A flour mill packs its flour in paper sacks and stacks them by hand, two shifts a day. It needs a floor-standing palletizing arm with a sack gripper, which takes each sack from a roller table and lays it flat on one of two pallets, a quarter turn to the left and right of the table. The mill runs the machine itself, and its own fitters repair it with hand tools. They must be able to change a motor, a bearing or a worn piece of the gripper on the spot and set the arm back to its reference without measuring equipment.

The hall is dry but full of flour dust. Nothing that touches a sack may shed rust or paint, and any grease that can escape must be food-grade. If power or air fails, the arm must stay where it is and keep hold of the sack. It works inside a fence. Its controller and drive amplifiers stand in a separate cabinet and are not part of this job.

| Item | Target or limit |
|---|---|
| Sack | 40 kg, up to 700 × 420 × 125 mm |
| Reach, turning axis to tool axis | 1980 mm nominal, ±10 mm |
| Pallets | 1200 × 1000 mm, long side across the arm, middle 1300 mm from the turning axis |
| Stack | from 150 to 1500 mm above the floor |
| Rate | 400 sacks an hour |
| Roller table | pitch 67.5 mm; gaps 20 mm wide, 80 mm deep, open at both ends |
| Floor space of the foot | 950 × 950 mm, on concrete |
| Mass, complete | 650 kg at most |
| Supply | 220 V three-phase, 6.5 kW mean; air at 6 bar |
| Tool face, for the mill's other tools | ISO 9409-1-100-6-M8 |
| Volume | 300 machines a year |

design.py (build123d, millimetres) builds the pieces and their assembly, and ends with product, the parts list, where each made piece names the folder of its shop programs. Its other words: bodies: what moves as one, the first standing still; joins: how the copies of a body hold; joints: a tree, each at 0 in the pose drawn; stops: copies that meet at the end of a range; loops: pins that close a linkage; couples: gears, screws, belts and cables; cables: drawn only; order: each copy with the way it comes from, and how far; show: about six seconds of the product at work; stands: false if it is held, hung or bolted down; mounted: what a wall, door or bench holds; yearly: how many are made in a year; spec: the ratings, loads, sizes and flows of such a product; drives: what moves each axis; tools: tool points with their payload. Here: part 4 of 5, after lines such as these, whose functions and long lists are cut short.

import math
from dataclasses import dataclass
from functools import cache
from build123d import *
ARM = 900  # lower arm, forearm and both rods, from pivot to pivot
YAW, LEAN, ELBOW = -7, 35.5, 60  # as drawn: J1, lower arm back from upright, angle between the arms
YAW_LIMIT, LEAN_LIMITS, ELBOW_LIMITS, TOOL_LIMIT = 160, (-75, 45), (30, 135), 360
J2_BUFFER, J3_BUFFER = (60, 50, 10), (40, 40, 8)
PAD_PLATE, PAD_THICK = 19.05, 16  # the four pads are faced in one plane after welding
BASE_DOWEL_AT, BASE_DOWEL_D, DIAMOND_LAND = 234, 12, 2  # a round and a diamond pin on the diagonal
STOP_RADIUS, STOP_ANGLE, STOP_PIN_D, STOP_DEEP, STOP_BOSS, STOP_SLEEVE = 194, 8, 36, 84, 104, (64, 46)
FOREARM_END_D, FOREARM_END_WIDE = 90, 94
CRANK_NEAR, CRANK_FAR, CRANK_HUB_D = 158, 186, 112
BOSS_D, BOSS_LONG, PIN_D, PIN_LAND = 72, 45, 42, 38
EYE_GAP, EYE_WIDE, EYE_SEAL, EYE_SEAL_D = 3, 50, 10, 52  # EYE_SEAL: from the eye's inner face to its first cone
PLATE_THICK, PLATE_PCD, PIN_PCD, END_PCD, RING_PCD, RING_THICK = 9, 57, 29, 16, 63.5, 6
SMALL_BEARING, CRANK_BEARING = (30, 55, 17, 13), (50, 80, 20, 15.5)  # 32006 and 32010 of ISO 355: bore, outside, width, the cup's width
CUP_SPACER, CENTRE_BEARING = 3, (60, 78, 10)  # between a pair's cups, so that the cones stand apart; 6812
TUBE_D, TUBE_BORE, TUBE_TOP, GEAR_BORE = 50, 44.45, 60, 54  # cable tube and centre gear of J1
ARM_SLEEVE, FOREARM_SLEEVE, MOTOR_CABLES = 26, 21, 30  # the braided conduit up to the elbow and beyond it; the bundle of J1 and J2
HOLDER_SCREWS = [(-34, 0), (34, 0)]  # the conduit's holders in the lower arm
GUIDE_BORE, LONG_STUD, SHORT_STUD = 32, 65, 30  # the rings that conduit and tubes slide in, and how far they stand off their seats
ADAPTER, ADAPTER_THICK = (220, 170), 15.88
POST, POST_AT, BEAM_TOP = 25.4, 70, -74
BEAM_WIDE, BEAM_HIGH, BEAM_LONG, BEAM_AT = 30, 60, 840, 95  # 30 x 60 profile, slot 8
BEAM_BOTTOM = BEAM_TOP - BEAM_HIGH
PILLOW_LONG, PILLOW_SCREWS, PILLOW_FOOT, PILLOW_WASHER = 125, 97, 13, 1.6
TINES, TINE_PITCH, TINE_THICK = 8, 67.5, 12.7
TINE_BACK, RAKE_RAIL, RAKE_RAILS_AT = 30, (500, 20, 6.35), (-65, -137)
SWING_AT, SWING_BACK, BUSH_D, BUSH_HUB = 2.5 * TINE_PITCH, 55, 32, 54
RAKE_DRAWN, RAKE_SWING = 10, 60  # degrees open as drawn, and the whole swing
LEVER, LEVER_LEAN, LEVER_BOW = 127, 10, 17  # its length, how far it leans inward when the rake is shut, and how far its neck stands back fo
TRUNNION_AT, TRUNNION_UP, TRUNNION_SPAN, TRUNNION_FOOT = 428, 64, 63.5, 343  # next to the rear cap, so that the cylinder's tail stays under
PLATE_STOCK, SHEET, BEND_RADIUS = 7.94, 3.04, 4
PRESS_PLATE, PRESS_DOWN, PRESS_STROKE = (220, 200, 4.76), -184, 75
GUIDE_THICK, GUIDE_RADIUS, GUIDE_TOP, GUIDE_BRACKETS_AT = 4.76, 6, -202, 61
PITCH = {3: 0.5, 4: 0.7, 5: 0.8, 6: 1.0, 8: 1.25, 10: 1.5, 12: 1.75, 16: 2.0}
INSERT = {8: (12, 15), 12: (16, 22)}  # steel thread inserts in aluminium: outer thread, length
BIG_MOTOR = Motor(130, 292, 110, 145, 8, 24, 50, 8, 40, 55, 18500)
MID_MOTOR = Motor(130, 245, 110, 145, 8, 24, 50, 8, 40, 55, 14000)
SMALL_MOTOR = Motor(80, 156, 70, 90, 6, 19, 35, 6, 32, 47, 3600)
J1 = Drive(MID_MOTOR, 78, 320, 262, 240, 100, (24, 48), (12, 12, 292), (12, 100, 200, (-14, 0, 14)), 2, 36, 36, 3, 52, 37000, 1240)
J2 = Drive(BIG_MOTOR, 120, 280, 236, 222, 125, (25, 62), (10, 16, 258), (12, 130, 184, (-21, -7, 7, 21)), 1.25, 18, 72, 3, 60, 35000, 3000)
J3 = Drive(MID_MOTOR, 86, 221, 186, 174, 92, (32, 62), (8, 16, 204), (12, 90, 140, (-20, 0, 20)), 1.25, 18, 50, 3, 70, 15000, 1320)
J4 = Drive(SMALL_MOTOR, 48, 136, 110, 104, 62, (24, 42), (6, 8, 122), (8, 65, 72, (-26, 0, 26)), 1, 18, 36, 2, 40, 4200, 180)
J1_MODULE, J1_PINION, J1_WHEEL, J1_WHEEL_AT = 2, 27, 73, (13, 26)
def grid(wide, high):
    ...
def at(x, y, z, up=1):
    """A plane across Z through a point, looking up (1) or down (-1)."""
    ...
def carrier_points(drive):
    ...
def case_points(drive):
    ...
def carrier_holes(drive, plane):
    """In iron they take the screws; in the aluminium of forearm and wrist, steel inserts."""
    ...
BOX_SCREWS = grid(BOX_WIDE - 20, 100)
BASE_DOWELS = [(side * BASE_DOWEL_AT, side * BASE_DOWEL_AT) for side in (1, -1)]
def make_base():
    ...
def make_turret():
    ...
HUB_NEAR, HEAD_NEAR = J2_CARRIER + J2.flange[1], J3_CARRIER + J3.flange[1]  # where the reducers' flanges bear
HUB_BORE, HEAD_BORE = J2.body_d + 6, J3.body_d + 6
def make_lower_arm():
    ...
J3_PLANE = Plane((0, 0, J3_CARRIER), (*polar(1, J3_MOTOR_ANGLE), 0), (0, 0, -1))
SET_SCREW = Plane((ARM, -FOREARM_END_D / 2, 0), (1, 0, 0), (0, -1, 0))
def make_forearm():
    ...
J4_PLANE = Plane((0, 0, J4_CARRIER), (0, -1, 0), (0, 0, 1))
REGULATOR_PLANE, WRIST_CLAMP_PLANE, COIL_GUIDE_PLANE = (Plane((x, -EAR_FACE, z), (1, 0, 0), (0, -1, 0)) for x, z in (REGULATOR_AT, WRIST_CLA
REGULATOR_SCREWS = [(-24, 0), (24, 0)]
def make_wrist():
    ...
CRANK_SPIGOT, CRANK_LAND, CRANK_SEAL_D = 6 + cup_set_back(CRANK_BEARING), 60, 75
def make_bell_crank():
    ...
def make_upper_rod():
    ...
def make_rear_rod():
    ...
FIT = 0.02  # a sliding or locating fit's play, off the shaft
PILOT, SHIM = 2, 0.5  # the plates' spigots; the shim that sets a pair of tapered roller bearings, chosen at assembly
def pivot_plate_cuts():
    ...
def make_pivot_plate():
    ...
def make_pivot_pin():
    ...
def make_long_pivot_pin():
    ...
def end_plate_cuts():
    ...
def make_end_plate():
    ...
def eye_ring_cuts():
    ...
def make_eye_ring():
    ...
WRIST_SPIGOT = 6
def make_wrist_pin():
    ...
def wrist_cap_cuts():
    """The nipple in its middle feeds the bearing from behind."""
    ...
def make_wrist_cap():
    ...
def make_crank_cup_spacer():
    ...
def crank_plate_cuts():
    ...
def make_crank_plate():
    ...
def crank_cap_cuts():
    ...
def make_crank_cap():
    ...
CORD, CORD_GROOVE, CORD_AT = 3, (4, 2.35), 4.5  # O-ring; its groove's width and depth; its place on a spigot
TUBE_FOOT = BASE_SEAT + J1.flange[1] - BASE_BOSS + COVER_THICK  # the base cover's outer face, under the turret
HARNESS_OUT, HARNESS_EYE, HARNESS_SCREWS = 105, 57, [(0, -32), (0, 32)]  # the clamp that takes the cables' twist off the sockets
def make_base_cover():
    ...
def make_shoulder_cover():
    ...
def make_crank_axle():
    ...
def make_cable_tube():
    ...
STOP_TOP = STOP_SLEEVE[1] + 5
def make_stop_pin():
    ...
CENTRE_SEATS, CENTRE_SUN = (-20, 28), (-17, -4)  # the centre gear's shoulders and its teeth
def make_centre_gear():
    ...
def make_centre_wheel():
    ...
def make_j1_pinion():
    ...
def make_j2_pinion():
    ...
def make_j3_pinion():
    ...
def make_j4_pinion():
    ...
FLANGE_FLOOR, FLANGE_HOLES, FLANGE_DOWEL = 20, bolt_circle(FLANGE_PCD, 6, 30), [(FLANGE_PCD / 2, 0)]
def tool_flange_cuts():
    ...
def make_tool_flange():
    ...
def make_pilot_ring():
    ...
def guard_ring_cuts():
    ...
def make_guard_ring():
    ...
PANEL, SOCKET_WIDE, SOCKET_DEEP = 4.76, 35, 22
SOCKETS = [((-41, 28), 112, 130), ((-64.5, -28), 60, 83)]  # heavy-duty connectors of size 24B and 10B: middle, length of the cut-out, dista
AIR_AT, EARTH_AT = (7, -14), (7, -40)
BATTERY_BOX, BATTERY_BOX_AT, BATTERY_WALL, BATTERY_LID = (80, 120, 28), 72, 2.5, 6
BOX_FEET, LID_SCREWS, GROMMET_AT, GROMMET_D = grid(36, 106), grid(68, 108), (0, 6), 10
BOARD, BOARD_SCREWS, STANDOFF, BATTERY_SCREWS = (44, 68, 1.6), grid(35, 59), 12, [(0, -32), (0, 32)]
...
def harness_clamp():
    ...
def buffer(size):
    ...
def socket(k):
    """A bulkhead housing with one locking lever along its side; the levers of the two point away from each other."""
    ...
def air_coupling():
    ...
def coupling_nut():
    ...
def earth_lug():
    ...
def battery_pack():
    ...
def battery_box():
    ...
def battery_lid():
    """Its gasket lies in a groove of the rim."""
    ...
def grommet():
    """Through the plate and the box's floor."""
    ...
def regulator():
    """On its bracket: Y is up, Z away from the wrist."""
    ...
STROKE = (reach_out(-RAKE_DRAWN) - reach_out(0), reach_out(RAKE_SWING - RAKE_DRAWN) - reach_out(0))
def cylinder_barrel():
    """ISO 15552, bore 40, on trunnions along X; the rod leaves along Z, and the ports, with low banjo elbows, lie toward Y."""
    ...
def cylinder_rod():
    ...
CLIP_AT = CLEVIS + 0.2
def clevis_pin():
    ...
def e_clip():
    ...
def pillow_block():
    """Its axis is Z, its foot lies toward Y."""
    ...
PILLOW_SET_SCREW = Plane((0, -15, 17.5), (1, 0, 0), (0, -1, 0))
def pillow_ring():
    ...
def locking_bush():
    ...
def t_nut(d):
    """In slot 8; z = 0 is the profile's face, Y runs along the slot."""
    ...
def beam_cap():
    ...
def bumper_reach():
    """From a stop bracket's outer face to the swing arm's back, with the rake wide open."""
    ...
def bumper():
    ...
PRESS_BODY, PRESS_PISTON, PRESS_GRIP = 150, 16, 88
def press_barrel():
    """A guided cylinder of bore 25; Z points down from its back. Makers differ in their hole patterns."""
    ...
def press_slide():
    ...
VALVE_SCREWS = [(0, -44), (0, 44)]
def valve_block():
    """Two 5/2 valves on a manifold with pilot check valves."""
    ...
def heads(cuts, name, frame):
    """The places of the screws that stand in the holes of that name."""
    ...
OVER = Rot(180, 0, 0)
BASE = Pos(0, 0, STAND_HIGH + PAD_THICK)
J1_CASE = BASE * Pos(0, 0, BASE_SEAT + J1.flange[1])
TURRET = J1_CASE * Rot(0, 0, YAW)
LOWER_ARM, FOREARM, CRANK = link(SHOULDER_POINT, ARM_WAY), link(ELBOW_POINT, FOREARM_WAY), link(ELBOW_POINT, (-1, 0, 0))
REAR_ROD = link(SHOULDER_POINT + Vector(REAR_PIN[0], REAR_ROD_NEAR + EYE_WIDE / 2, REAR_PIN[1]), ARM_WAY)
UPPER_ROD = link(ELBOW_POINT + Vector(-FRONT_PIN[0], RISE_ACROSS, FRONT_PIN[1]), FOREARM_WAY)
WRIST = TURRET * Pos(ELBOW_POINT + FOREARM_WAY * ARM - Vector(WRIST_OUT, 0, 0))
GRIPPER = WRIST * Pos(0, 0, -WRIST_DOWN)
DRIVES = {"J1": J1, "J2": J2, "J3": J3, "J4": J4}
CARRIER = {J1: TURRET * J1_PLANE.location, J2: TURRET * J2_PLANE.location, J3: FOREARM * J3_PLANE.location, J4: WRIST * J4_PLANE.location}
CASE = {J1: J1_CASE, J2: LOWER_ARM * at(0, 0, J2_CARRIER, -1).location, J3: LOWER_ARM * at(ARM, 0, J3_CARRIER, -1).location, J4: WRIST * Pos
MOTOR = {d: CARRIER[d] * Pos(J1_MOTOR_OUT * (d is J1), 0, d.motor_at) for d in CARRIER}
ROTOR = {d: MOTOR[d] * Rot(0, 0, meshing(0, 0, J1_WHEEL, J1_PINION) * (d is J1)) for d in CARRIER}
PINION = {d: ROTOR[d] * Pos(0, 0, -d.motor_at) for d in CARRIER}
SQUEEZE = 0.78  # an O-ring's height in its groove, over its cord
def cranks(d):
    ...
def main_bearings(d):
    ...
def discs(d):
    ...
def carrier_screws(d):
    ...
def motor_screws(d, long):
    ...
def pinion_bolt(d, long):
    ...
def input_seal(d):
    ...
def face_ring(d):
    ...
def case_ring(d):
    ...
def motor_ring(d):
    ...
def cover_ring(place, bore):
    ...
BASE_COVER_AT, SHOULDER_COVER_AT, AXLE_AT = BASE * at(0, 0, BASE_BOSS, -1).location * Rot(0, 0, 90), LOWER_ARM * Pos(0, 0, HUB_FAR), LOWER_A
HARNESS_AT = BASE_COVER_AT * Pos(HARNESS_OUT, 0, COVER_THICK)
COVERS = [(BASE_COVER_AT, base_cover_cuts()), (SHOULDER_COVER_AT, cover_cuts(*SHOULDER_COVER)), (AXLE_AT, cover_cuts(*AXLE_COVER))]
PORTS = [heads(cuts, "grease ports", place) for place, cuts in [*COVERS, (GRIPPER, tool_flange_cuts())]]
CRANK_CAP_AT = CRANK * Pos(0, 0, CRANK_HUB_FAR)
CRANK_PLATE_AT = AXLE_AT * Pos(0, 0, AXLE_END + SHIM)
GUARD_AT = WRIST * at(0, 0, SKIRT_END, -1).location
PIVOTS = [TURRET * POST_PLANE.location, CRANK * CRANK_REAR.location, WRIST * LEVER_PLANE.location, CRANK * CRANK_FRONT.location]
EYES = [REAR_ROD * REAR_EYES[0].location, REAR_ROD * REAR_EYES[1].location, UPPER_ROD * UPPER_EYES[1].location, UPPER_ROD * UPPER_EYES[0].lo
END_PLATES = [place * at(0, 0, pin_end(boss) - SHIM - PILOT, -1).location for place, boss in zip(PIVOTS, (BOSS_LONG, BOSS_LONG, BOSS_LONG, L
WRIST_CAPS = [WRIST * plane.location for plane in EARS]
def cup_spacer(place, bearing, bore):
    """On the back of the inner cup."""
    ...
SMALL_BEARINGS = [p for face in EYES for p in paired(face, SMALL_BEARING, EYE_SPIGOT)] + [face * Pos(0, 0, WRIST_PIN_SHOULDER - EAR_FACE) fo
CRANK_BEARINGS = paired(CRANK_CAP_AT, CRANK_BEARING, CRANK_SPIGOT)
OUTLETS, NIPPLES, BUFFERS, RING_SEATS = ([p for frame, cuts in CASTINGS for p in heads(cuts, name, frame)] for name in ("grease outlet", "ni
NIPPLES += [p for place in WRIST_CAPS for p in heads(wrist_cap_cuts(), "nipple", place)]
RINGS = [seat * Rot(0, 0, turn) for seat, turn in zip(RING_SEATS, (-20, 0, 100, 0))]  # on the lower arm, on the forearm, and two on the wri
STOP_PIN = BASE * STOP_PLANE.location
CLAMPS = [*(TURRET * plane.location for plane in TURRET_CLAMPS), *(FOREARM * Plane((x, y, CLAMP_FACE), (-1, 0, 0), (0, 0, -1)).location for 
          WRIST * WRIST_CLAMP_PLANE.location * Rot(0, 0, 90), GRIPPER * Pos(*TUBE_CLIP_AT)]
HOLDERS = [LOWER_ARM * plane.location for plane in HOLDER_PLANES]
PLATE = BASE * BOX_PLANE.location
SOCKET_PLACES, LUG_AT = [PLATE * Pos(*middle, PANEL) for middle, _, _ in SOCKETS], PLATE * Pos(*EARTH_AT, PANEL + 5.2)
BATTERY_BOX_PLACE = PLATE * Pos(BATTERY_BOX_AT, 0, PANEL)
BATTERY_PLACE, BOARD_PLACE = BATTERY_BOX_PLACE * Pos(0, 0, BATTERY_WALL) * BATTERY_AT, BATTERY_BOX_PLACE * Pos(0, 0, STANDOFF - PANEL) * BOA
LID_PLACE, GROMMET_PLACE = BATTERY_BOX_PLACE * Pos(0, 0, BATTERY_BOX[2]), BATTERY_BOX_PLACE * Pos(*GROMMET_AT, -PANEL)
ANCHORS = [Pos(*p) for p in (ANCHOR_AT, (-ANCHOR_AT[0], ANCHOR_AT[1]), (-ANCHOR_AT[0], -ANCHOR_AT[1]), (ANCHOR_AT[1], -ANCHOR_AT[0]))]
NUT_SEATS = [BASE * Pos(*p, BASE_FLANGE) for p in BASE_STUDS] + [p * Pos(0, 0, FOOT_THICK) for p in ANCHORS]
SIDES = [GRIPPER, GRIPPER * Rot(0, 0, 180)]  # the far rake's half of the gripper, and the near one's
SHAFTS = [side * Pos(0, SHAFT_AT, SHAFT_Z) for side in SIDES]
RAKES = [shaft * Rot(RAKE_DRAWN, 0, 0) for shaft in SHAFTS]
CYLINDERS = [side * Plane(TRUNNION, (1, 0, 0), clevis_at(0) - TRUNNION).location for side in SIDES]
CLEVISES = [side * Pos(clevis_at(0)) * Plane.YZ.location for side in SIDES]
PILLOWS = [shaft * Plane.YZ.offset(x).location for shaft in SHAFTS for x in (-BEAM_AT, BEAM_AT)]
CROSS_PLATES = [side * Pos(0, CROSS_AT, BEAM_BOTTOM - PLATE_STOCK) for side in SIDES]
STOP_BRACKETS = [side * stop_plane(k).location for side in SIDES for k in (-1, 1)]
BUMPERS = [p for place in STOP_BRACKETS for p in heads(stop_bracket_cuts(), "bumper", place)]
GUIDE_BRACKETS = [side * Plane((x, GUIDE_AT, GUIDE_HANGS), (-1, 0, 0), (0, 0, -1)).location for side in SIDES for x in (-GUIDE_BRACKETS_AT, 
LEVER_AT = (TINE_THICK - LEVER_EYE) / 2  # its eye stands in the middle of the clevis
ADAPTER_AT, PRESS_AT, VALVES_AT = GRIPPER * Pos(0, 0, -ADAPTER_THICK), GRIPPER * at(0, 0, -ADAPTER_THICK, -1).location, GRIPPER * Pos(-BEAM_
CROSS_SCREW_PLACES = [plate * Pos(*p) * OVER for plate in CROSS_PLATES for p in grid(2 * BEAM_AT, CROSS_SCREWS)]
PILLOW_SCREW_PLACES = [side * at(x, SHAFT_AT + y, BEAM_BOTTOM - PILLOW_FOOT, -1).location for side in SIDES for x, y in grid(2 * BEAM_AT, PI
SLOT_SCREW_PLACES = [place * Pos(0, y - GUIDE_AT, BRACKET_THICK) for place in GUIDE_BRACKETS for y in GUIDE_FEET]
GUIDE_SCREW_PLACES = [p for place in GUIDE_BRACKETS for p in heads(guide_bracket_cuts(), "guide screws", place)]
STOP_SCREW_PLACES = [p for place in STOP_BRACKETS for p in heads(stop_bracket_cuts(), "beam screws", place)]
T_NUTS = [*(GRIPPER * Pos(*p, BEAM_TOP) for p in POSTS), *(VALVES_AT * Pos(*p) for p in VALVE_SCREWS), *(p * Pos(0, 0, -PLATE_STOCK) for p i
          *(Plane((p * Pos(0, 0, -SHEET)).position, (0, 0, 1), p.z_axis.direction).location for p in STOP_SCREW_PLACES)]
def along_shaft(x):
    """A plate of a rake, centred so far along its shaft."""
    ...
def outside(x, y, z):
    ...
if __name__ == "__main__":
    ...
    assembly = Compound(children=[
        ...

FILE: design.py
        BASE * Pos(*BASE_DOWELS[0], -PAD_THICK) * locating_pin(),  # Base dowel-1
        BASE * Pos(*BASE_DOWELS[1], -PAD_THICK) * Rot(0, 0, 45) * locating_pin(DIAMOND_LAND),  # Diamond pin-1
        *[p * stud(16, 0, 45) for p in ANCHORS],  # Anchor
        *[p * ring(17, 30, 0, 3) for p in NUT_SEATS],  # Washer M16
        *[p * Pos(0, 0, 3) * nut(16) for p in NUT_SEATS],  # Nut M16

        BASE * make_base(),  # Base-1
        BASE_COVER_AT * make_base_cover(),  # Base cover-1
        cover_ring(BASE_COVER_AT, J1.body_d),  # Base cover O-ring-1
        J1_CASE * make_cable_tube(),  # Cable tube-1
        *[J1_CASE * p * tube_bush() for p in (Pos(0, 0, TUBE_TOP), Pos(0, 0, -TUBE_FOOT - 4) * OVER)],  # Tube bush
        HARNESS_AT * harness_clamp(),  # Harness clamp-1
        *[HARNESS_AT * Pos(*p, 4) * screw(6, 12) for p in HARNESS_SCREWS],  # Harness clamp screw
        STOP_PIN * make_stop_pin(),  # Stop pin-1
        STOP_PIN * ring(STOP_PIN_D, STOP_SLEEVE[0], 0, STOP_SLEEVE[1]),  # J1 buffer-1
        STOP_PIN * Pos(0, 0, STOP_TOP - 9) * screw(8, 140),  # Buffer screw-1
        PLATE * make_connector_plate(),  # Connector plate-1
        *[PLATE * Pos(*p, PANEL) * screw(6, 12) for p in BOX_SCREWS],  # Connector plate screw
        SOCKET_PLACES[0] * socket(0),  # Power socket-1
        SOCKET_PLACES[1] * socket(1),  # Signal socket-1
        *[place * Pos(*p, 4) * screw(4, 8) for place, (_, _, span) in zip(SOCKET_PLACES, SOCKETS) for p in grid(span, 32)],  # Socket screw
        PLATE * Pos(*AIR_AT, PANEL) * air_coupling(),  # Air coupling-1
        PLATE * Pos(*AIR_AT) * OVER * coupling_nut(),  # Coupling nut-1
        PLATE * Pos(*EARTH_AT) * OVER * screw(6, 20),  # Earth stud-1
        *[p * nut(6) for p in (PLATE * Pos(*EARTH_AT, PANEL), LUG_AT * Pos(0, 0, 1))],  # Earth nut
        LUG_AT * earth_lug(),  # Earth lug-1
        BATTERY_BOX_PLACE * battery_box(),  # Battery box-1
        *[BATTERY_BOX_PLACE * Pos(*p, BATTERY_WALL) * button_screw(4, 6) for p in BOX_FEET],  # Battery box screw
        GROMMET_PLACE * grommet(),  # Grommet-1
        LID_PLACE * battery_lid(),  # Battery box lid-1
        *[LID_PLACE * Pos(*p, BATTERY_LID) * screw(4, 14) for p in LID_SCREWS],  # Lid screw
        BATTERY_PLACE * battery_pack(),  # Battery pack-1
        *[BATTERY_PLACE * Pos(*p, 4) * screw(4, 10) for p in BATTERY_SCREWS],  # Battery screw
        *[BOARD_PLACE * Pos(*p, -STANDOFF) * ring(3, 4.2, 0, STANDOFF) for p in BOARD_SCREWS],  # Standoff
        BOARD_PLACE * make_battery_board(),  # Battery board-1
        *[BOARD_PLACE * Pos(*p, BOARD[2]) * screw(3, 6) for p in BOARD_SCREWS],  # Board screw

        TURRET * make_turret(),  # Turret-1
        CARRIER[J1] * make_centre_gear(),  # Centre gear-1
        CARRIER[J1] * make_centre_wheel(),  # Centre wheel-1
        CARRIER[J1] * Pos(0, 0, CENTRE_SEATS[0] - CENTRE_BEARING[2]) * ball_bearing(True),  # J1 centre inner ring-1
        CARRIER[J1] * Pos(0, 0, CENTRE_SEATS[0] - CENTRE_BEARING[2]) * ball_bearing(False),  # J1 centre outer ring-1
        CARRIER[J1] * Pos(0, 0, CENTRE_SEATS[1]) * ball_bearing(True),  # Gear bearing inner ring-1
        CARRIER[J1] * Pos(0, 0, CENTRE_SEATS[1]) * ball_bearing(False),  # Gear bearing outer ring-1
        TURRET * Pos(0, 0, 47) * OVER * lip_seal(TUBE_D - 0.1, 65, 8),  # Tube seal-1
        *[p * buffer(J2_BUFFER) for p in BUFFERS[:2]],  # J2 buffer
        *[p * buffer(J3_BUFFER) for p in BUFFERS[2:]],  # J3 buffer

        CASE[J1] * reducer_case(J1),  # J1 case-1
        CARRIER[J1] * reducer_carrier(J1),  # J1 carrier-1
        *main_bearings(J1),  # J1 main bearing
        *discs(J1),  # J1 disc
        *cranks(J1),  # J1 crankshaft
        *carrier_screws(J1),  # J1 carrier screw
        face_ring(J1),  # J1 face O-ring-1
        case_ring(J1),  # J1 case O-ring-1
        MOTOR[J1] * motor_frame(J1.motor),  # J1 motor frame-1
        MOTOR[J1] * motor_cap(J1.motor),  # J1 motor cap-1
        MOTOR[J1] * motor_stator(J1.motor),  # J1 motor stator-1
        MOTOR[J1] * motor_brake(J1.motor),  # J1 motor brake-1
        MOTOR[J1] * motor_encoder(J1.motor),  # J1 motor encoder-1
        ROTOR[J1] * motor_rotor(J1.motor),  # J1 motor rotor-1
        motor_ring(J1),  # J1 motor O-ring-1
        *motor_screws(J1, 25),  # J1 motor screw
        PINION[J1] * make_j1_pinion(),  # J1 pinion-1
        pinion_bolt(J1, 25),  # J1 pinion screw-1

        CASE[J2] * reducer_case(J2),  # J2 case-1
        CARRIER[J2] * reducer_carrier(J2),  # J2 carrier-1
        *main_bearings(J2),  # J2 main bearing
        *discs(J2),  # J2 disc
        *cranks(J2),  # J2 crankshaft
        *carrier_screws(J2),  # J2 carrier screw
        face_ring(J2),  # J2 face O-ring-1
        case_ring(J2),  # J2 case O-ring-1
        MOTOR[J2] * motor_frame(J2.motor),  # J2 motor frame-1
        MOTOR[J2] * motor_cap(J2.motor),  # J2 motor cap-1
        MOTOR[J2] * motor_stator(J2.motor),  # J2 motor stator-1
        MOTOR[J2] * motor_brake(J2.motor),  # J2 motor brake-1
        MOTOR[J2] * motor_encoder(J2.motor),  # J2 motor encoder-1
        ROTOR[J2] * motor_rotor(J2.motor),  # J2 motor rotor-1
        motor_ring(J2),  # J2 motor O-ring-1
        *motor_screws(J2, 25),  # J2 motor screw
        PINION[J2] * make_j2_pinion(),  # J2 pinion-1
        pinion_bolt(J2, 100),  # J2 pinion screw-1

        CASE[J3] * reducer_case(J3),  # J3 case-1
        CARRIER[J3] * reducer_carrier(J3),  # J3 carrier-1
        *main_bearings(J3),  # J3 main bearing
        *discs(J3),  # J3 disc
        *cranks(J3),  # J3 crankshaft
        *carrier_screws(J3),  # J3 carrier screw
        *[FOREARM * p * thread_insert(12) for p in carrier_holes(J3, J3_PLANE).places()],  # J3 thread insert
        face_ring(J3),  # J3 face O-ring-1
        case_ring(J3),  # J3 case O-ring-1
        MOTOR[J3] * motor_frame(J3.motor),  # J3 motor frame-1
        MOTOR[J3] * motor_cap(J3.motor),  # J3 motor cap-1
        MOTOR[J3] * motor_stator(J3.motor),  # J3 motor stator-1
        MOTOR[J3] * motor_brake(J3.motor),  # J3 motor brake-1
        MOTOR[J3] * motor_encoder(J3.motor),  # J3 motor encoder-1
        ROTOR[J3] * motor_rotor(J3.motor),  # J3 motor rotor-1
        motor_ring(J3),  # J3 motor O-ring-1
        *motor_screws(J3, 25),  # J3 motor screw
        PINION[J3] * make_j3_pinion(),  # J3 pinion-1
        pinion_bolt(J3, 65),  # J3 pinion screw-1

        CASE[J4] * reducer_case(J4),  # J4 case-1
        CARRIER[J4] * reducer_carrier(J4),  # J4 carrier-1
        *main_bearings(J4),  # J4 main bearing
        *discs(J4),  # J4 disc
        *cranks(J4),  # J4 crankshaft
        *carrier_screws(J4),  # J4 carrier screw
        *[WRIST * p * thread_insert(8) for p in carrier_holes(J4, J4_PLANE).places()],  # J4 thread insert
        face_ring(J4),  # J4 face O-ring-1
        case_ring(J4),  # J4 case O-ring-1
        MOTOR[J4] * motor_frame(J4.motor),  # J4 motor frame-1
        MOTOR[J4] * motor_cap(J4.motor),  # J4 motor cap-1
        MOTOR[J4] * motor_stator(J4.motor),  # J4 motor stator-1
        MOTOR[J4] * motor_brake(J4.motor),  # J4 motor brake-1
        MOTOR[J4] * motor_encoder(J4.motor),  # J4 motor encoder-1
        ROTOR[J4] * motor_rotor(J4.motor),  # J4 motor rotor-1
        motor_ring(J4),  # J4 motor O-ring-1
        *motor_screws(J4, 22),  # J4 motor screw
        PINION[J4] * make_j4_pinion(),  # J4 pinion-1
        pinion_bolt(J4, 40),  # J4 pinion screw-1

        *[CASE[J1] * p * screw(12, 45) for p in case_holes(J1).places()],  # J1 case screw
        *[CASE[J2] * p * screw(10, 45) for p in case_holes(J2).places()],  # J2 case screw
        *[CASE[J3] * p * screw(8, 35) for p in case_holes(J3).places()],  # J3 case screw
        *[p * screw(6, 40) for p in heads(tool_flange_cuts(), "case screws", GRIPPER)],  # J4 case screw
        *[input_seal(d) for d in (J2, J3)],  # Input seal
        input_seal(J4),  # Wrist input seal-1
        *[p * screw(6, 14) for place, cuts in COVERS for p in heads(cuts, "screws", place)],  # Cover screw
        *[p * grease_nipple() for p in (PORTS[0][0], PORTS[1][0], CRANK_CAP_AT * Pos(0, 0, 10))],  # Grease nipple
        *[p * set_screw(8, 10) for p in (PORTS[0][1], PORTS[1][1], *PORTS[2], *(port * Pos(0, 0, -0.5) for port in PORTS[3]))],  # Grease plug
        *[p * set_screw(8, 10) for p in OUTLETS],  # Outlet plug
        *[p * flush_nipple() for p in NIPPLES],  # Pivot nipple

        LOWER_ARM * make_lower_arm(),  # Lower arm-1
        SHOULDER_COVER_AT * make_shoulder_cover(),  # Shoulder cover-1
        cover_ring(SHOULDER_COVER_AT, HUB_BORE),  # Shoulder cover O-ring-1
        AXLE_AT * make_crank_axle(),  # Crank axle-1
        cover_ring(AXLE_AT, HEAD_BORE),  # Axle O-ring-1
        FOREARM * make_forearm(),  # Forearm-1
        CRANK * make_bell_crank(),  # Bell crank-1
        *[p * cone(CRANK_BEARING) for p in CRANK_BEARINGS],  # Crank bearing cone
        *[p * cup(CRANK_BEARING) for p in CRANK_BEARINGS],  # Crank bearing cup
        CRANK_BEARINGS[1] * Pos(0, 0, CRANK_BEARING[2]) * make_crank_cup_spacer(),  # Crank cup spacer-1
        CRANK * Pos(0, 0, CRANK_NEAR + 9) * OVER * lip_seal(CRANK_LAND, CRANK_SEAL_D, 8),  # Crank seal-1
        CRANK_PLATE_AT * OVER * shim(40, 50),  # Crank shim-1
        CRANK_PLATE_AT * make_crank_plate(),  # Crank plate-1
        *[p * screw(6, 12) for p in heads(crank_plate_cuts(), "screws", CRANK_PLATE_AT)],  # Crank plate screw
        CRANK_CAP_AT * make_crank_cap(),  # Crank cap-1
        *[p * screw(5, 12) for p in heads(crank_cap_cuts(), "screws", CRANK_CAP_AT)],  # Crank cap screw
        REAR_ROD * make_rear_rod(),  # Rear rod-1
        UPPER_ROD * make_upper_rod(),  # Upper rod-1
        *[p * make_pivot_plate() for p in PIVOTS],  # Pivot plate
        *[p * make_pivot_pin() for p in PIVOTS[:3]],  # Pivot pin
        PIVOTS[3] * make_long_pivot_pin(),  # Long pivot pin-1
        *[p * screw(5, 16) for place in PIVOTS for p in heads(pivot_plate_cuts(), "pin screws", place)],  # Pin screw
        *[p * screw(5, 12) for place in PIVOTS for p in heads(pivot_plate_cuts(), "boss screws", place)],  # Boss screw
        *[p * cone(SMALL_BEARING) for p in SMALL_BEARINGS],  # Bearing cone
        *[p * cup(SMALL_BEARING) for p in SMALL_BEARINGS],  # Bearing cup
        *[cup_spacer(p, SMALL_BEARING, 45) for p in SMALL_BEARINGS[1:8:2]],  # Cup spacer
        *[p * Pos(0, 0, z) * lip_seal(PIN_LAND, EYE_SEAL_D, 7) for p in EYES for z in (1 - EYE_WIDE, RING_THICK - 7.5)],  # Eye seal
        *[p * make_eye_ring() for p in EYES],  # Eye ring
        *[p * screw(4, 12) for place in EYES for p in heads(eye_ring_cuts(), "screws", place)],  # Eye ring screw
        *[p * Pos(0, 0, -PILOT) * OVER * shim(22, 30) for p in END_PLATES],  # Pivot shim
        *[p * make_end_plate() for p in END_PLATES],  # End plate
        *[p * screw(5, 16) for place in END_PLATES for p in heads(end_plate_cuts(), "screws", place)],  # End plate screw

        WRIST * make_wrist(),  # Wrist-1
        FOREARM * Pos(ARM, 0) * make_wrist_pin(),  # Wrist pin-1
        FOREARM * SET_SCREW.location * Pos(0, 0, 20 + (PIN_LAND - FIT) / 2 - 1 - FOREARM_END_D / 2) * set_screw(10, 20),  # Wrist pin set screw-1
        *[p * Pos(0, 0, -27) * OVER * lip_seal(PIN_LAND - FIT, SMALL_BEARING[1], 7) for p in WRIST_CAPS],  # Wrist seal
        *[p * Pos(0, 0, -WRIST_SPIGOT) * shim(45, 55) for p in WRIST_CAPS],  # Wrist shim
        *[p * make_wrist_cap() for p in WRIST_CAPS],  # Wrist cap
        *[p * screw(5, 12) for place in WRIST_CAPS for p in heads(wrist_cap_cuts(), "screws", place)],  # Wrist cap screw
        GRIPPER * make_tool_flange(),  # Tool flange-1
        GUARD_AT * make_guard_ring(),  # Guard ring-1
        *[p * screw(4, 20) for p in heads(guard_ring_cuts(), "screws", GUARD_AT)],  # Guard screw
        WRIST * REGULATOR_PLANE.location * regulator(),  # Regulator-1
        *[WRIST * REGULATOR_PLANE.location * Pos(*p, 3) * screw(5, 10) for p in REGULATOR_SCREWS],  # Regulator screw
        CLAMPS[0] * conduit_clamp(ARM_SLEEVE),  # Arm conduit clamp-1
        CLAMPS[1] * conduit_clamp(MOTOR_CABLES),  # Motor cable clamp-1
        *[p * conduit_clamp(FOREARM_SLEEVE) for p in CLAMPS[2:5]],  # Conduit clamp
        CLAMPS[5] * tube_clip(),  # Tube clip-1
        *[p * Pos(0, 0, 3) * screw(6, 12) for p in CLAMPS],  # Clamp screw
        RINGS[0] * stud_ring(ARM_SLEEVE, LONG_STUD),  # Stud clamp-1
        RINGS[1] * stud_ring(GUIDE_BORE, SHORT_STUD),  # Conduit guide-1
        *[p * stud_ring(GUIDE_BORE, LONG_STUD) for p in RINGS[2:]],  # Tube guide
        *[p * conduit_holder() for p in HOLDERS],  # Conduit holder
        *[place * Pos(*p, 4) * screw(5, 10) for place in HOLDERS for p in HOLDER_SCREWS],  # Holder screw

        ADAPTER_AT * make_adapter(),  # Adapter-1
        GRIPPER * make_pilot_ring(),  # Pilot ring-1
        GRIPPER * Pos(*FLANGE_DOWEL[0], -12) * stud(8, 0, 20),  # Dowel-1
        *[p * screw(8, 18) for p in heads(adapter_cuts(), "flange screws", ADAPTER_AT)],  # Flange screw
        *[GRIPPER * Pos(*p, BEAM_TOP) * make_post() for p in POSTS],  # Post
        *[p * screw(6, 75) for p in heads(adapter_cuts(), "posts", ADAPTER_AT)],  # Post screw
        *[GRIPPER * Pos(x, 0, BEAM_TOP - BEAM_HIGH / 2) * Rot(90, 0, 0) * make_beam() for x in (-BEAM_AT, BEAM_AT)],  # Beam
        *[side * outside(x, BEAM_LONG / 2, BEAM_TOP - BEAM_HIGH / 2) * beam_cap() for side in SIDES for x in (-BEAM_AT, BEAM_AT)],  # Beam cap
        *[p * t_nut(6) for p in T_NUTS],  # T-nut
        *[p * Pos(0, 0, -PILLOW_FOOT) * t_nut(8) for p in PILLOW_SCREW_PLACES],  # Pillow T-nut
        VALVES_AT * valve_block(),  # Valve block-1
        *[VALVES_AT * Pos(*p, 12) * screw(6, 20) for p in VALVE_SCREWS],  # Valve screw
        *[p * make_cross_plate() for p in CROSS_PLATES],  # Cross plate
        *[p * screw(6, 16) for p in CROSS_SCREW_PLACES],  # Cross plate screw
        *[side * Pos(x, TRUNNION_FOOT, BEAM_BOTTOM) * Plane.YZ.location * make_trunnion_block() for side in SIDES for x in (-TRUNNION_SPAN / 2 - TRUNNION_THICK, TRUNNION_SPAN / 2)],  # Trunnion block
        *[plate * Pos(*p) * OVER * screw(6, 20) for plate in CROSS_PLATES for p in TRUNNION_FEET],  # Trunnion screw
        *[p * cylinder_barrel() for p in CYLINDERS],  # Rake cylinder
        *[p * cylinder_rod() for p in CYLINDERS],  # Rake cylinder rod
        *[p * clevis_pin() for p in CLEVISES],  # Clevis pin
        *[p * Pos(0, 0, CLIP_AT) * e_clip() for p in CLEVISES],  # Clevis clip
        *[p * pillow_block() for p in PILLOWS],  # Pillow block
        *[p * pillow_ring() for p in PILLOWS],  # Pillow ring
        *[p * PILLOW_SET_SCREW.location * set_screw(5, 5) for p in PILLOWS],  # Pillow set screw
        *[p * ring(8.4, 16, 0, PILLOW_WASHER) for p in PILLOW_SCREW_PLACES],  # Pillow washer
        *[p * Pos(0, 0, PILLOW_WASHER) * screw(8, 22) for p in PILLOW_SCREW_PLACES],  # Pillow screw
        *[p * Plane.YZ.location * make_rake_shaft() for p in RAKES],  # Rake shaft
        *[p * Rot(LEVER_LEAN, 0, 0) * along_shaft(LEVER_AT) * make_lever() for p in RAKES],  # Lever
        *[p * along_shaft(x) * make_swing_arm() for p in RAKES for x in (-SWING_AT, SWING_AT)],  # Swing arm
        *[p * Pos(x + way * TINE_THICK / 2, 0, 0) * Rot(0, 90 * way, 0) * locking_bush() for p in RAKES for x, way in ((LEVER_AT, 1), (-SWING_AT, -1), (SWING_AT, 1))],  # Locking bush
        *[p * outside(0, TINE_BACK, z) * make_rake_rail() for p in RAKES for z in RAKE_RAILS_AT],  # Rake rail
        *[p * along_shaft(x) * make_tine() for p in RAKES for x in TINES_AT],  # Tine

        *[p * outside(x, TINE_BACK + RAKE_RAIL[2], z) * button_screw(5, 16) for p in RAKES for x in TINES_AT if abs(x) != SWING_AT for z in RAKE_RAILS_AT],  # Tine screw
        *[p * outside(x, SWING_BACK, z) * button_screw(5, 35) for p in RAKES for x in (-SWING_AT, SWING_AT) for z in RAKE_RAILS_AT],  # Swing arm screw
        *[p * make_stop_bracket() for p in STOP_BRACKETS],  # Stop bracket
        *[p * screw(6, 10) for p in STOP_SCREW_PLACES],  # Bracket screw
        *[p * bumper() for p in BUMPERS],  # Bumper
        *[p * Pos(0, 0, z) * nut(8) for p in BUMPERS for z in (0, -SHEET - 6.8)],  # Bumper nut
        *[p * make_guide_bracket() for p in GUIDE_BRACKETS],  # Guide bracket
        *[p * ring(6.4, 12, 0, 1.6) for p in SLOT_SCREW_PLACES],  # Slot washer
        *[p * Pos(0, 0, 1.6) * screw(6, 18) for p in SLOT_SCREW_PLACES],  # Slot screw
        *[side * Plane((0, GUIDE_FACE, GUIDE_TOP), (-1, 0, 0), (0, 1, 0)).location * make_guide() for side in SIDES],  # Guide
        *[p * ring(5.3, 10, 0, 1) for p in GUIDE_SCREW_PLACES],  # Guide washer
        *[p * Pos(0, 0, 1) * button_screw(5, 14) for p in GUIDE_SCREW_PLACES],  # Guide screw
        PRESS_AT * press_barrel(),  # Hold-down cylinder-1
        PRESS_AT * press_slide(),  # Hold-down slide-1
        *[PRESS_AT * Pos(*p, PRESS_GRIP) * screw(6, 100) for p in PRESS_FEET],  # Hold-down screw
        GRIPPER * at(0, 0, PRESS_DOWN, -1).location * make_hold_down_plate(),  # Hold-down plate-1
        *[GRIPPER * at(*p, PRESS_DOWN - PRESS_PLATE[2], -1).location * button_screw(6, 16) for p in PRESS_SCREWS],  # Hold-down plate screw
    ])


# ---------------------------------------------------------------- the product
def each(name, count=1, group=0):
    """The names of a piece's copies: the first count of them, or a later group of that many."""
    return [f"{name}-{count * group + k + 1}" for k in range(count)]


def xyz(frame, *point):
    return [round(c, 3) for c in (frame * Pos(*point or (0, 0, 0))).position]


def way(frame, *direction):
    return [round(c, 6) for c in (frame * Pos(*direction)).position - frame.position]


def made(name, material, finish):
    return {name: {"folder": name.lower().replace(" ", "_").replace("-", "_"), "material": material, "finish": finish}}


def bought(name, what, finish=None, grams=None, material=None, threads=None):
    return {name: {key: value for key, value in dict(bought=what, finish=finish, grams=grams, material=material, threads=threads).items() if value}}


def thread(male, d, point, z0, z1):
    return {"male": male, "d": d, "pitch": PITCH[d], "from": [*point, z0], "to": [*point, z1]}


YELLOW, BLACK, DARK, GREY, BRIGHT = "#e3b93a paint", "#17171b paint", "#2b2a38 paint", "#6d707b paint", "stainless steel"
STEEL, C45, STAINLESS, ALUMINIUM, GEAR_STEEL = "mild steel S235", "steel C45", "stainless steel 304", "aluminium 6061-T6", "case-hardening steel 16MnCr5"
MADE = [(STEEL, DARK, ["Foot", "Leg", "Gusset", "Rail", "Stand top", "Pad", "Connector plate", "Base cover"]), ("cast iron", DARK, ["Base"]),
        ("ductile iron", YELLOW, ["Turret", "Lower arm", "Bell crank", "Rear rod", "Upper rod"]), ("aluminium A356", YELLOW, ["Forearm", "Wrist"]),
        (GEAR_STEEL, "steel", ["Centre gear", "Centre wheel", "J1 pinion", "J2 pinion", "J3 pinion", "J4 pinion"]),
        (STEEL, YELLOW, ["Shoulder cover", "Crank cap", "Eye ring", "Wrist cap", "Guard ring"]), (C45, YELLOW, ["Crank axle", "Pivot plate", "End plate"]),
        (C45, "blackened steel", ["Pivot pin", "Long pivot pin", "Wrist pin", "Crank plate", "Tool flange", "Pilot ring", "Stop pin"]), (STEEL, "blackened steel", ["Cable tube", "Trunnion block", "Crank cup spacer"]),
        (ALUMINIUM, "aluminium", ["Adapter", "Post", "Cross plate", "Hold-down plate"]), ("aluminium 5052-H32", "aluminium", ["Guide"]), ("aluminium 6063-T6", "aluminium", ["Beam"]),
        (STAINLESS, BRIGHT, ["Rake shaft", "Lever", "Swing arm", "Rake rail", "Tine", "Stop bracket", "Guide bracket"]), ("FR4", "green", ["Battery board"])]
SCREWS = {"Buffer screw": "M8x140", "Connector plate screw": "M6x12", "Harness clamp screw": "M6x12", "Socket screw": "M4x8", "Earth stud": "M6x20", "Battery screw": "M4x10", "Board screw": "M3x6",
          "J4 case screw": "M6x40", "J1 pinion screw": "M8x25", "J2 pinion screw": "M8x100",
          "J3 pinion screw": "M8x65", "J4 pinion screw": "M6x40", "J1 motor screw": "M8x25", "J2 motor screw": "M8x25", "J3 motor screw": "M8x25", "J4 motor screw": "M6x22",
          "Crank plate screw": "M6x12", "Guard screw": "M4x20", "Regulator screw": "M5x10", "Clamp screw": "M6x12", "Flange screw": "M8x18", "Post screw": "M6x75", "Valve screw": "M6x20",
          "Cross plate screw": "M6x16", "Trunnion screw": "M6x20", "Pillow screw": "M8x22", "Bracket screw": "M6x10", "Hold-down screw": "M6x100", "Holder screw": "M5x10",
          "Slot screw": "M6x18", "Lid screw": "M4x14"}
PAINTED_SCREWS = {"Cover screw": "M6x14", "Crank cap screw": "M5x12", "Pin screw": "M5x16", "Boss screw": "M5x12", "Eye ring screw": "M4x12", "End plate screw": "M5x16", "Wrist cap screw": "M5x12",
                  "J2 case screw": "M10x45", "J3 case screw": "M8x35"}
MOTOR_NAMES = {BIG_MOTOR: "AC servo motor 130 flange 5 kW 15.8 Nm 220 V with shaft seal, 24 V brake and absolute encoder", MID_MOTOR: "AC servo motor 130 flange 3 kW 9.8 Nm 220 V with shaft seal, 24 V brake and absolute encoder",
               SMALL_MOTOR: "AC servo motor 80 flange 750 W 2.4 Nm 220 V with shaft seal, 24 V brake and absolute encoder"}
MOTOR_PARTS = {"frame": (BLACK, 0.24), "cap": (GREY, 0.03), "stator": ("copper", 0.38), "brake": ("steel", 0.1), "encoder": ("black plastic", 0.01), "rotor": ("steel", 0.24)}


def reducer_name(name, d):
    return f"{'hollow ' * (d is J1)}cycloidal reducer {d.flange_d} across, {d.pins} pins, rated {d.rated} Nm, with main bearings and oil seal"


def o_ring_name(middle, size):
    return f"ORING {round(middle - size, 1):g}x{size}"


def drive_pieces(name, d):
    reducer, motor, (size, _, _) = reducer_name(name, d), MOTOR_NAMES[d.motor], d.case_screws
    taps = [thread(False, size, p, -d.flange[1], case_holes(d).depth - d.flange[1]) for p in case_points(d)] if d is J4 else None
    parts = bought(f"{name} case", reducer, YELLOW if d in (J2, J3) else DARK, round(d.grams * 0.28), "steel", taps)
    for part, share in (("carrier", 0.42), ("main bearing", 0.03), ("disc", 0.09), ("crankshaft", 0.06 / d.cranks)):
        parts |= bought(f"{name} {part}", reducer, "steel", round(d.grams * share), "steel")
    for part, (finish, share) in MOTOR_PARTS.items():
        end = [thread(False, d.motor.screw, (0, 0), -d.motor.shaft_long, 2.5 * d.motor.screw - d.motor.shaft_long)] if part == "rotor" else None
        parts |= bought(f"{name} motor {part}", motor, finish, round(d.motor.grams * share), threads=end)
    for part, what in (("face O-ring", o_ring_name(face_seal(d), cord(d))), ("case O-ring", o_ring_name(case_seal(d)[0] - SQUEEZE * cord(d), cord(d))),
                       ("motor O-ring", o_ring_name(d.motor.spigot + 4 + MOTOR_GROOVE[0], 2))):
        parts |= bought(f"{name} {part}", what, material="rubber NBR")
    return parts | bought(f"{name} carrier screw", "ISO4762 M{}x{}".format(*d.carrier_screws))


RAKE_CYLINDER, PRESS_CYLINDER, PILLOW = "pneumatic cylinder 40 x 100, 6 bar, trunnion, clevis, throttles, reed switches", "guided pneumatic cylinder 25 x 75, 6 bar, reed switches", "pillow block ball bearing 20, with food-grade grease"
BATTERY_ENCLOSURE = "enclosure 120 x 80 x 34, IP66, with gasketed lid"
PIECES = {}
for entry in [
    *(made(name, material, finish) for material, finish, names in MADE for name in names), *(drive_pieces(name, d) for name, d in DRIVES.items()),
    *(bought(name, "ISO4762 " + size, "blackened steel" if "motor" in name else None) for name, size in SCREWS.items()),
    *(bought(name, "ISO4762 " + size, YELLOW) for name, size in PAINTED_SCREWS.items()), bought("J1 case screw", "ISO4762 M12x45", DARK),
    *(bought(name, "ISO7380 " + size, BRIGHT) for name, size in (("Tine screw", "M5x16"), ("Swing arm screw", "M5x35"), ("Guide screw", "M5x14"), ("Hold-down plate screw", "M6x16"), ("Battery box screw", "M4x6"))),
    bought("Stud", "ROD M16x70"), bought("Washer M16", "ISO7089 M16"), bought("Nut M16", "ISO4032 M16"), bought("Bumper nut", "ISO4032 M8"), bought("Dowel", "ISO2338 8x20"),
    *(bought(name, f"{head} locating pin {BASE_DOWEL_D} x 28 with tapered nose, hardened", "steel", 23, "steel") for name, head in (("Base dowel", "round"), ("Diamond pin", "diamond"))),
    bought("Outlet plug", "ISO4026 M8x10"), bought("Slot washer", "ISO7089 M6"), bought("Guide washer", "ISO7089 M5"),
    bought("Anchor", "floor anchor M16, the part above the floor", "zinc steel", 70, "steel", [thread(True, 16, (0, 0), 0, 45)]),  # bonded 125 deep into the concrete
    *(bought(name, f"shim ring {size}x{SHIM} to DIN 988", "steel", grams, "steel") for name, size, grams in (("Pivot shim", "22x30", 1.3), ("Crank shim", "40x50", 2.8), ("Wrist shim", "45x55", 3))),
    bought("Cup spacer", f"support ring 45x55x{CUP_SPACER} to DIN 988, hardened and ground", "steel", 18, "steel"),
    *(bought(f"{name} thread insert", f"solid thread insert M{d} in M{INSERT[d][0]} x {INSERT[d][1]}, hardened steel", "zinc steel", grams, "steel",
             [thread(male, size, (0, 0), -0.2, -0.2 - INSERT[d][1]) for male, size in ((True, INSERT[d][0]), (False, d))]) for name, d, grams in (("J3", 12, 15), ("J4", 8, 7))),
    bought("Pillow washer", "ISO7089 M8"), bought("Earth lug", "ring terminal M6 for 10 mm2", "zinc steel", 4, "copper"),
    bought("Harness clamp", "cushioned harness clamp 43 on a foot", "zinc steel", 160, "steel"),
    bought("Grease plug", "ISO4026 M8x10"), bought("Wrist pin set screw", "ISO4026 M10x20"), bought("Standoff", f"STANDOFF M3x{STANDOFF}"), bought("Clevis clip", "DIN6799 9"),
    bought("Grease nipple", "grease nipple DIN 71412 A M8", "zinc steel", 6, "steel", [thread(True, 8, (0, 0), 0, -5)]),
    bought("Pivot nipple", "flush grease nipple DIN 3405 A M6", "zinc steel", 2, "steel", [thread(True, 6, (0, 0), 0, -4.5)]),
    *(bought(name, o_ring_name(bore - CORD_GROOVE[1], CORD), material="rubber NBR") for name, bore in (("Base cover O-ring", J1.body_d), ("Shoulder cover O-ring", HUB_BORE), ("Axle O-ring", HEAD_BORE))),
    *(bought(name, "radial shaft seal " + size, "black rubber", 20, "rubber NBR") for name, size in (("Tube seal", "50x65x8"), ("Input seal", "40x55x7"), ("Wrist input seal", "32x47x7"),
                                                                                                  ("Crank seal", "60x75x8"), ("Eye seal", "38x52x7"), ("Wrist seal", "38x55x7"))),
    *(bought(f"J1 centre {part} ring", reducer_name("J1", J1), "steel", 55, "steel") for part in ("inner", "outer")),
    *(bought(f"Gear bearing {part} ring", "ball bearing 6812, 60x78x10", "steel", 55, "steel") for part in ("inner", "outer")),
    *(bought(f"Bearing {part}", "tapered roller bearing 32006, 30x55x17", "steel", 85, "steel") for part in ("cone", "cup")),
    *(bought(f"Crank bearing {part}", "tapered roller bearing 32010, 50x80x20", "steel", 185, "steel") for part in ("cone", "cup")),
    bought("J1 buffer", "polyurethane spring 64 x 36 x 46, 92 Shore A", "black plastic", 120, "TPU"),
    *(bought(name, f"polyurethane buffer {d} x {high}, 92 Shore A, on a steel plate with stud M{size}", "#c9a23a plastic", grams, threads=[thread(True, size, (0, 0), 0, -1.25 * size)])
      for name, (d, high, size), grams in (("J2 buffer", J2_BUFFER, 240), ("J3 buffer", J3_BUFFER, 85))),
    bought("Power socket", "heavy-duty modular socket size 24B with one lever, 9 x 70 A + 8 x 16 A + earth, 400 V, keyed", GREY, 520),
    bought("Signal socket", "heavy-duty socket size 10B with one lever, 42 poles + earth, 10 A, keyed", GREY, 240),
    bought("Earth nut", "ISO4032 M6"), bought("Pillow set screw", "ISO4026 M5x5"),
    bought("Air coupling", "bulkhead air coupling M14x1 for 8 mm tube", "brass", 60, "brass", [{"male": True, "d": 14, "pitch": 1, "from": [0, 0, 0], "to": [0, 0, -18]}]),
    bought("Coupling nut", "bulkhead nut M14x1", "brass", 7, "brass", [{"male": False, "d": 14, "pitch": 1, "from": [0, 0, 0], "to": [0, 0, 5]}]),
    bought("Battery pack", "battery holder with two ER14505 lithium cells 3.6 V, on plugs", "black plastic", 50),
    bought("Battery box", BATTERY_ENCLOSURE, "#6d707b plastic", 75, "PC", [thread(False, 4, p, BATTERY_BOX[2], BATTERY_BOX[2] - 10) for p in LID_SCREWS]),
    bought("Battery box lid", BATTERY_ENCLOSURE, "#6d707b plastic", 35, "PC"), bought("Grommet", f"sealing grommet for a {GROMMET_D} hole and a 5 cable", "black rubber", 1, "rubber EPDM"),
    *(bought(name, what + ", on a stud M8 with lock nut", "zinc steel", grams, "steel", [thread(True, 8, (0, 0), 0, -11)]) for name, what, grams in (
        ("Stud clamp", f"cushioned pipe clamp {ARM_SLEEVE}", 60), ("Conduit guide", f"lined guide ring {GUIDE_BORE} x {SHORT_STUD}", 50), ("Tube guide", f"lined guide ring {GUIDE_BORE} x {LONG_STUD}", 65))),
    bought("Regulator", "air filter regulator 6 bar with gauge and 24 V pressure switch", "aluminium", 260),
    *(bought(name, f"cushioned clamp {bore}", "zinc steel", bore, "steel") for name, bore in (("Conduit clamp", FOREARM_SLEEVE), ("Arm conduit clamp", ARM_SLEEVE), ("Motor cable clamp", MOTOR_CABLES))),
    bought("Conduit holder", f"split conduit holder {ARM_SLEEVE} with slanted flange", "#e3b93a plastic", 30, "PA6"), bought("Tube clip", "cushioned tube clip 15 on a tab", "zinc steel", 20, "steel"),
    bought("Tube bush", "edge bush for 44.5 bore, with rounded mouth", "black plastic", 12, "PA6"),
    bought("Valve block", "manifold with two detented 5/2 solenoid valves 24 V 2 W and pilot check valves", GREY, 520),
    *(bought(name, f"T-slot nut M{d}, slot 8", "zinc steel", 8, "steel", [thread(False, d, (0, 0), -0.6, -7)]) for name, d in (("T-nut", 6), ("Pillow T-nut", 8))),
    bought("Beam cap", "profile end cap 30 x 60", "#8a8f9e plastic", 8, "PA6"),
    bought("Rake cylinder", RAKE_CYLINDER, "aluminium", 1050), bought("Rake cylinder rod", RAKE_CYLINDER, "chrome", 420), bought("Clevis pin", "clevis pin 12 x 28.5 with groove, for ISO 8140", "zinc steel", 29, "steel"),
    bought("Pillow block", PILLOW, BLACK, 400),
    bought("Pillow ring", PILLOW, "steel", 110, threads=[{"male": False, "d": 5, "pitch": PITCH[5], "from": xyz(PILLOW_SET_SCREW.location), "to": xyz(PILLOW_SET_SCREW.location, 0, 0, -5)}]),
    bought("Locking bush", "keyless locking bush 20 x 32, clamp screws, 110 Nm", "blackened steel", 90, "steel"),
    bought("Bumper", "adjustable polyurethane bumper 26, stud M8", "#b5a98c plastic", 45, threads=[thread(True, 8, (0, 0), -SHEET - 12, round(bumper_reach() - 30))]),
    bought("Hold-down cylinder", PRESS_CYLINDER, "aluminium", 1250),
    bought("Hold-down slide", PRESS_CYLINDER, "steel", 750, threads=[thread(False, 6, p, -PRESS_DOWN - ADAPTER_THICK, -PRESS_DOWN - ADAPTER_THICK - 12) for p in PRESS_SCREWS]),
]:
    PIECES |= entry


def stators(name):
    return [f"{name} motor {part}-1" for part in MOTOR_PARTS if part != "rotor"]


def motor_side(name):
    """What of a drive stands on the link that holds its motor."""
    return [f"{name} carrier-1", *each(f"{name} disc", 2), f"{name} face O-ring-1", f"{name} motor O-ring-1", *stators(name), *each(f"{name} motor screw", 4),
            *each(f"{name} carrier screw", len(carrier_points(DRIVES[name])))]


def case_side(name):
    return [f"{name} case-1", *each(f"{name} main bearing", 2), f"{name} case O-ring-1", *each(f"{name} case screw", DRIVES[name].case_screws[1])]


def pin_of(k):
    return "Long pivot pin-1" if k == 3 else f"Pivot pin-{k + 1}"


def pin_side(k):
    return [f"Pivot plate-{k + 1}", pin_of(k), *each("Pin screw", 7, k), *each("Boss screw", 6, k), *each("Bearing cone", 2, k), f"Pivot shim-{k + 1}", f"End plate-{k + 1}", *each("End plate screw", 3, k)]


def eye_side(k):
    return [*each("Bearing cup", 2, k), f"Cup spacer-{k + 1}", *each("Eye seal", 2, k), f"Eye ring-{k + 1}", *each("Eye ring screw", 6, k), f"Pivot nipple-{k + 1}"]


CLAMP_COPIES = ["Arm conduit clamp-1", "Motor cable clamp-1", *each("Conduit clamp", 3), "Tube clip-1"]


def clamp(k):
    return [CLAMP_COPIES[k], f"Clamp screw-{k + 1}"]


HALVES = ("far", "near")
BODIES = {
    "frame": ["Base-1"],
    "turret": ["Turret-1", *motor_side("J1"), *motor_side("J2"), "J1 centre outer ring-1", "Gear bearing outer ring-1", "Tube seal-1", "Input seal-1", *each("J2 buffer", 2),
               *each("Outlet plug", 2), *pin_side(0), *clamp(0), *clamp(1)],
    "lower arm": ["Lower arm-1", *case_side("J2"), *case_side("J3"), "Shoulder cover-1", "Shoulder cover O-ring-1", "Crank axle-1", "Axle O-ring-1", *each("Cover screw", 8, 1), *each("Cover screw", 8, 2),
                  "Grease nipple-2", "Grease plug-2", *each("Grease plug", 2, 1), *each("Crank bearing cone", 2), "Crank shim-1", "Crank plate-1", *each("Crank plate screw", 3),
                  "Stud clamp-1", *each("Conduit holder", 2), *each("Holder screw", 4)],
    "forearm": ["Forearm-1", *motor_side("J3"), *each("J3 thread insert", 9), "Outlet plug-3", "Input seal-2", "Wrist pin-1", "Wrist pin set screw-1", *each("Bearing cone", 2, 4), *clamp(2), *clamp(3),
                *each("J3 buffer", 4), "Conduit guide-1"],
    "bell crank": ["Bell crank-1", *each("Crank bearing cup", 2), "Crank cup spacer-1", "Crank seal-1", "Crank cap-1", *each("Crank cap screw", 6), "Grease nipple-3", *pin_side(1), *pin_side(3)],
    "rear rod": ["Rear rod-1", *eye_side(0), *eye_side(1)],
    "upper rod": ["Upper rod-1", *eye_side(2), *eye_side(3)],
    "wrist": ["Wrist-1", *motor_side("J4"), "Wrist input seal-1", *pin_side(2), *each("Bearing cup", 2, 4), *each("Wrist seal", 2), *each("Wrist shim", 2), *each("Wrist cap", 2), *each("Wrist cap screw", 12),
              "Guard ring-1", *each("Guard screw", 12), "Regulator-1", *each("Regulator screw", 2), *clamp(4), *each("J4 thread insert", 6), "Outlet plug-4", *each("Pivot nipple", 2, 2), *each("Tube guide", 2)],
    "gripper": ["Tool flange-1", *case_side("J4"), *each("Grease plug", 2, 2), "Adapter-1", "Pilot ring-1", "Dowel-1", "Valve block-1", "Hold-down cylinder-1", *each("T-nut", len(T_NUTS)), *clamp(5),
                *(copy for name, count in {"Flange screw": 6, "Post": 4, "Post screw": 4, "Beam": 2, "Beam cap": 4, "Valve screw": 2, "Cross plate": 2, "Cross plate screw": 8, "Trunnion block": 4,
                                           "Trunnion screw": 8, "Pillow block": 4, "Pillow T-nut": 8, "Pillow washer": 8, "Pillow screw": 8, "Stop bracket": 4, "Bracket screw": 8, "Bumper": 4, "Bumper nut": 8, "Guide bracket": 4,
                                           "Slot washer": 8, "Slot screw": 8, "Guide": 2, "Guide washer": 8, "Guide screw": 8, "Hold-down screw": 4}.items() for copy in each(name, count))],
    "hold-down": ["Hold-down slide-1", "Hold-down plate-1", *each("Hold-down plate screw", 4)],
    "centre gear": ["Centre gear-1", "Centre wheel-1", "J1 centre inner ring-1", "Gear bearing inner ring-1"],
    **{f"{name} rotor": [f"{name} motor rotor-1", f"{name} pinion-1", f"{name} pinion screw-1"] for name in DRIVES},
    **{f"{name} crankshaft {k + 1}": [f"{name} crankshaft-{k + 1}"] for name, d in DRIVES.items() for k in range(d.cranks)},
    **{f"{half} rake": [copy for name, count in {"Rake shaft": 1, "Lever": 1, "Swing arm": 2, "Locking bush": 3, "Pillow ring": 2, "Pillow set screw": 2, "Rake rail": 2, "Tine": TINES, "Tine screw": 2 * TINES - 4,
                                                 "Swing arm screw": 4}.items() for copy in each(name, count, k)] for k, half in enumerate(HALVES)},
    **{f"{half} cylinder": [f"Rake cylinder-{k + 1}"] for k, half in enumerate(HALVES)},
    **{f"{half} piston": [f"Rake cylinder rod-{k + 1}", f"Clevis pin-{k + 1}", f"Clevis clip-{k + 1}"] for k, half in enumerate(HALVES)},
}

UP, DOWN, FAR, NEAR = [0, 0, 1], [0, 0, -1], way(TURRET, 0, 1, 0), way(TURRET, 0, -1, 0)
BACK, FRONT = way(TURRET, 1, 0, 0), way(TURRET, -1, 0, 0)
HOLDER, AXIS = {"J1": "turret", "J2": "turret", "J3": "forearm", "J4": "wrist"}, {"J1": UP, "J2": FAR, "J3": FAR, "J4": UP}


def hinge(name, on, moves, point, axis, **more):
    return {"name": name, "type": "hinge", "on": on, "moves": moves, "at": point, "axis": axis, **more}


JOINTS = [
    hinge("J1", "frame", "turret", xyz(TURRET), UP, range=[-YAW_LIMIT - YAW, YAW_LIMIT - YAW]),
    hinge("J2", "turret", "lower arm", xyz(LOWER_ARM, 0, 0, HUB_NEAR), FAR, range=[limit - LEAN for limit in LEAN_LIMITS]),
    # As on every palletizer, J2 and J3 limit each other: the forearm's slope, lean + elbow - 90, stays within SLOPE_LIMITS, and buffers on the forearm stop it
    # 17 degrees before the upper parallelogram goes flat and 10 before it meets the J4 motor. The elbow therefore opens fully only with the lower arm forward.
    # The controller also keeps the gripper clear of arm, stand and floor.
    hinge("J3", "lower arm", "forearm", xyz(FOREARM, 0, 0, HEAD_NEAR), FAR, range=[limit - ELBOW for limit in ELBOW_LIMITS], after={"J2": -70}),
    hinge("wrist pitch", "forearm", "wrist", xyz(FOREARM, ARM, 0, 0), FAR),
    hinge("J4", "wrist", "gripper", xyz(CASE[J4]), UP, range=[-TOOL_LIMIT, TOOL_LIMIT]),  # the recoil tube beside the regulator pays out a whole turn each way
    hinge("crank pivot", "lower arm", "bell crank", xyz(CRANK, 0, 0, CRANK_FAR), FAR),
    hinge("rear rod pivot", "turret", "rear rod", xyz(REAR_ROD), FAR),
    hinge("upper rod pivot", "bell crank", "upper rod", xyz(UPPER_ROD), FAR),
    hinge("centre gear", "turret", "centre gear", xyz(TURRET), UP),
    *(hinge(f"{name} rotor", HOLDER[name], f"{name} rotor", xyz(MOTOR[d]), AXIS[name]) for name, d in DRIVES.items()),
    *(hinge(f"{name} crankshaft {k + 1}", HOLDER[name], f"{name} crankshaft {k + 1}", xyz(CARRIER[d], *p, -d.long / 2), AXIS[name]) for name, d in DRIVES.items() for k, p in enumerate(crank_points(d))),
    *(joint for half, shaft, cylinder in zip(HALVES, SHAFTS, CYLINDERS) for joint in (
        hinge(f"{half} rake", "gripper", f"{half} rake", xyz(shaft), way(shaft, 1, 0, 0), range=[-RAKE_DRAWN, RAKE_SWING - RAKE_DRAWN]),
        hinge(f"{half} trunnion", "gripper", f"{half} cylinder", xyz(cylinder), way(cylinder, 1, 0, 0)),
        {"name": f"{half} stroke", "type": "slide", "on": f"{half} cylinder", "moves": f"{half} piston", "at": xyz(cylinder), "axis": way(cylinder, 0, 0, 1), "range": list(STROKE)})),
    {"name": "hold-down", "type": "slide", "on": "gripper", "moves": "hold-down", "at": xyz(PRESS_AT, 0, 0, PRESS_BODY), "axis": DOWN, "range": [0, PRESS_STROKE]},
]
LOOPS = [{"between": ["rear rod", "bell crank"], "at": xyz(REAR_ROD, ARM, 0, 0), "axis": FAR}, {"between": ["upper rod", "wrist"], "at": xyz(UPPER_ROD, ARM, 0, 0), "axis": FAR},
         *({"between": [f"{half} piston", f"{half} rake"], "at": xyz(place), "axis": way(place, 0, 0, 1)} for half, place in zip(HALVES, CLEVISES))]


def gearing(name, d):
    """From the joint back to its motor: the crankshafts turn once for each pin of the case."""
    first, sun, sun_copy = f"{name} crankshaft 1", "centre gear" if d is J1 else f"{name} rotor", "Centre gear-1" if d is J1 else f"{name} pinion-1"
    sense, output = (1, "main bearing") if d in (J2, J4) else (-1, "disc")  # the case is the output, or the carrier
    return [{"follows": first, "drive": name, "ratio": sense * d.pins, "between": [f"{name} crankshaft-1", f"{name} {output}-1"], "unit": True},
            {"follows": sun, "drive": first, "ratio": -d.spur / d.sun, "between": [sun_copy, f"{name} crankshaft-1"]},
            *({"follows": f"{name} crankshaft {k}", "drive": sun, "ratio": -d.sun / d.spur, "between": [f"{name} crankshaft-{k}", sun_copy]} for k in range(2, d.cranks + 1)),
            *([{"follows": "J1 rotor", "drive": sun, "ratio": -J1_WHEEL / J1_PINION, "between": ["J1 pinion-1", "Centre wheel-1"]}] if d is J1 else [])]


JOINS = [
    *([f"Leg-{k + 1}", other, "weld"] for k in range(4) for other in (f"Foot-{k + 1}", "Stand top-1", *each("Gusset", 2, k), *(f"Rail-{level + n % 4 + 1}" for level in (0, 4) for n in (k, k - 1)))),  # MAG fillets
    *([gusset, f"Foot-{k + 1}", "weld"] for k in range(4) for gusset in each("Gusset", 2, k)), *([copy, "Stand top-1", "weld"] for copy in each("Pad", 4) + each("Rail", 4, 1)),
    ["Cable tube-1", "Base cover-1", "glue"], ["Centre wheel-1", "Centre gear-1", "press"], ["Dowel-1", "Tool flange-1", "press"],
    ["Base dowel-1", "Pad-1", "press"], ["Diamond pin-1", "Pad-3", "press"], *([copy, "Cable tube-1", "press"] for copy in each("Tube bush", 2)),
    *([copy, "Connector plate-1", "press"] for copy in each("Standoff", 4)),  # self-clinching: the sheet flows into a groove under their heads
    # Each greased pivot is flushed from its nipple through its bearings: the lip at the far end faces outward and lets the spent, food-grade grease out.
    ["Tube seal-1", "Turret-1", "press"], ["Input seal-1", "Turret-1", "press"], ["Input seal-2", "Forearm-1", "press"], ["Wrist input seal-1", "Wrist-1", "press"], ["Crank seal-1", "Bell crank-1", "press"],
    *([seal, seat, "press"] for k in range(4) for seal, seat in zip(each("Eye seal", 2, k), ("Rear rod-1" if k < 2 else "Upper rod-1", f"Eye ring-{k + 1}"))),
    *([copy, "Wrist-1", "press"] for copy in each("Wrist seal", 2)),
    ["Gear bearing inner ring-1", "Centre gear-1", "press"], ["J1 centre inner ring-1", "Centre gear-1", "press"],
    *([f"Beam cap-{k + 1}", f"Beam-{beam}", "press"] for k, beam in enumerate((1, 2, 2, 1))),
    *([bush, other, "clamp"] for k in range(2) for bush, hub in zip(each("Locking bush", 3, k), [f"Lever-{k + 1}", *each("Swing arm", 2, k)]) for other in (hub, f"Rake shaft-{k + 1}")),
]


def put(copies, side=None, travel=40):
    return {"put": [copies] if isinstance(copies, str) else copies, **({"from": side, "travel": travel} if side else {})}
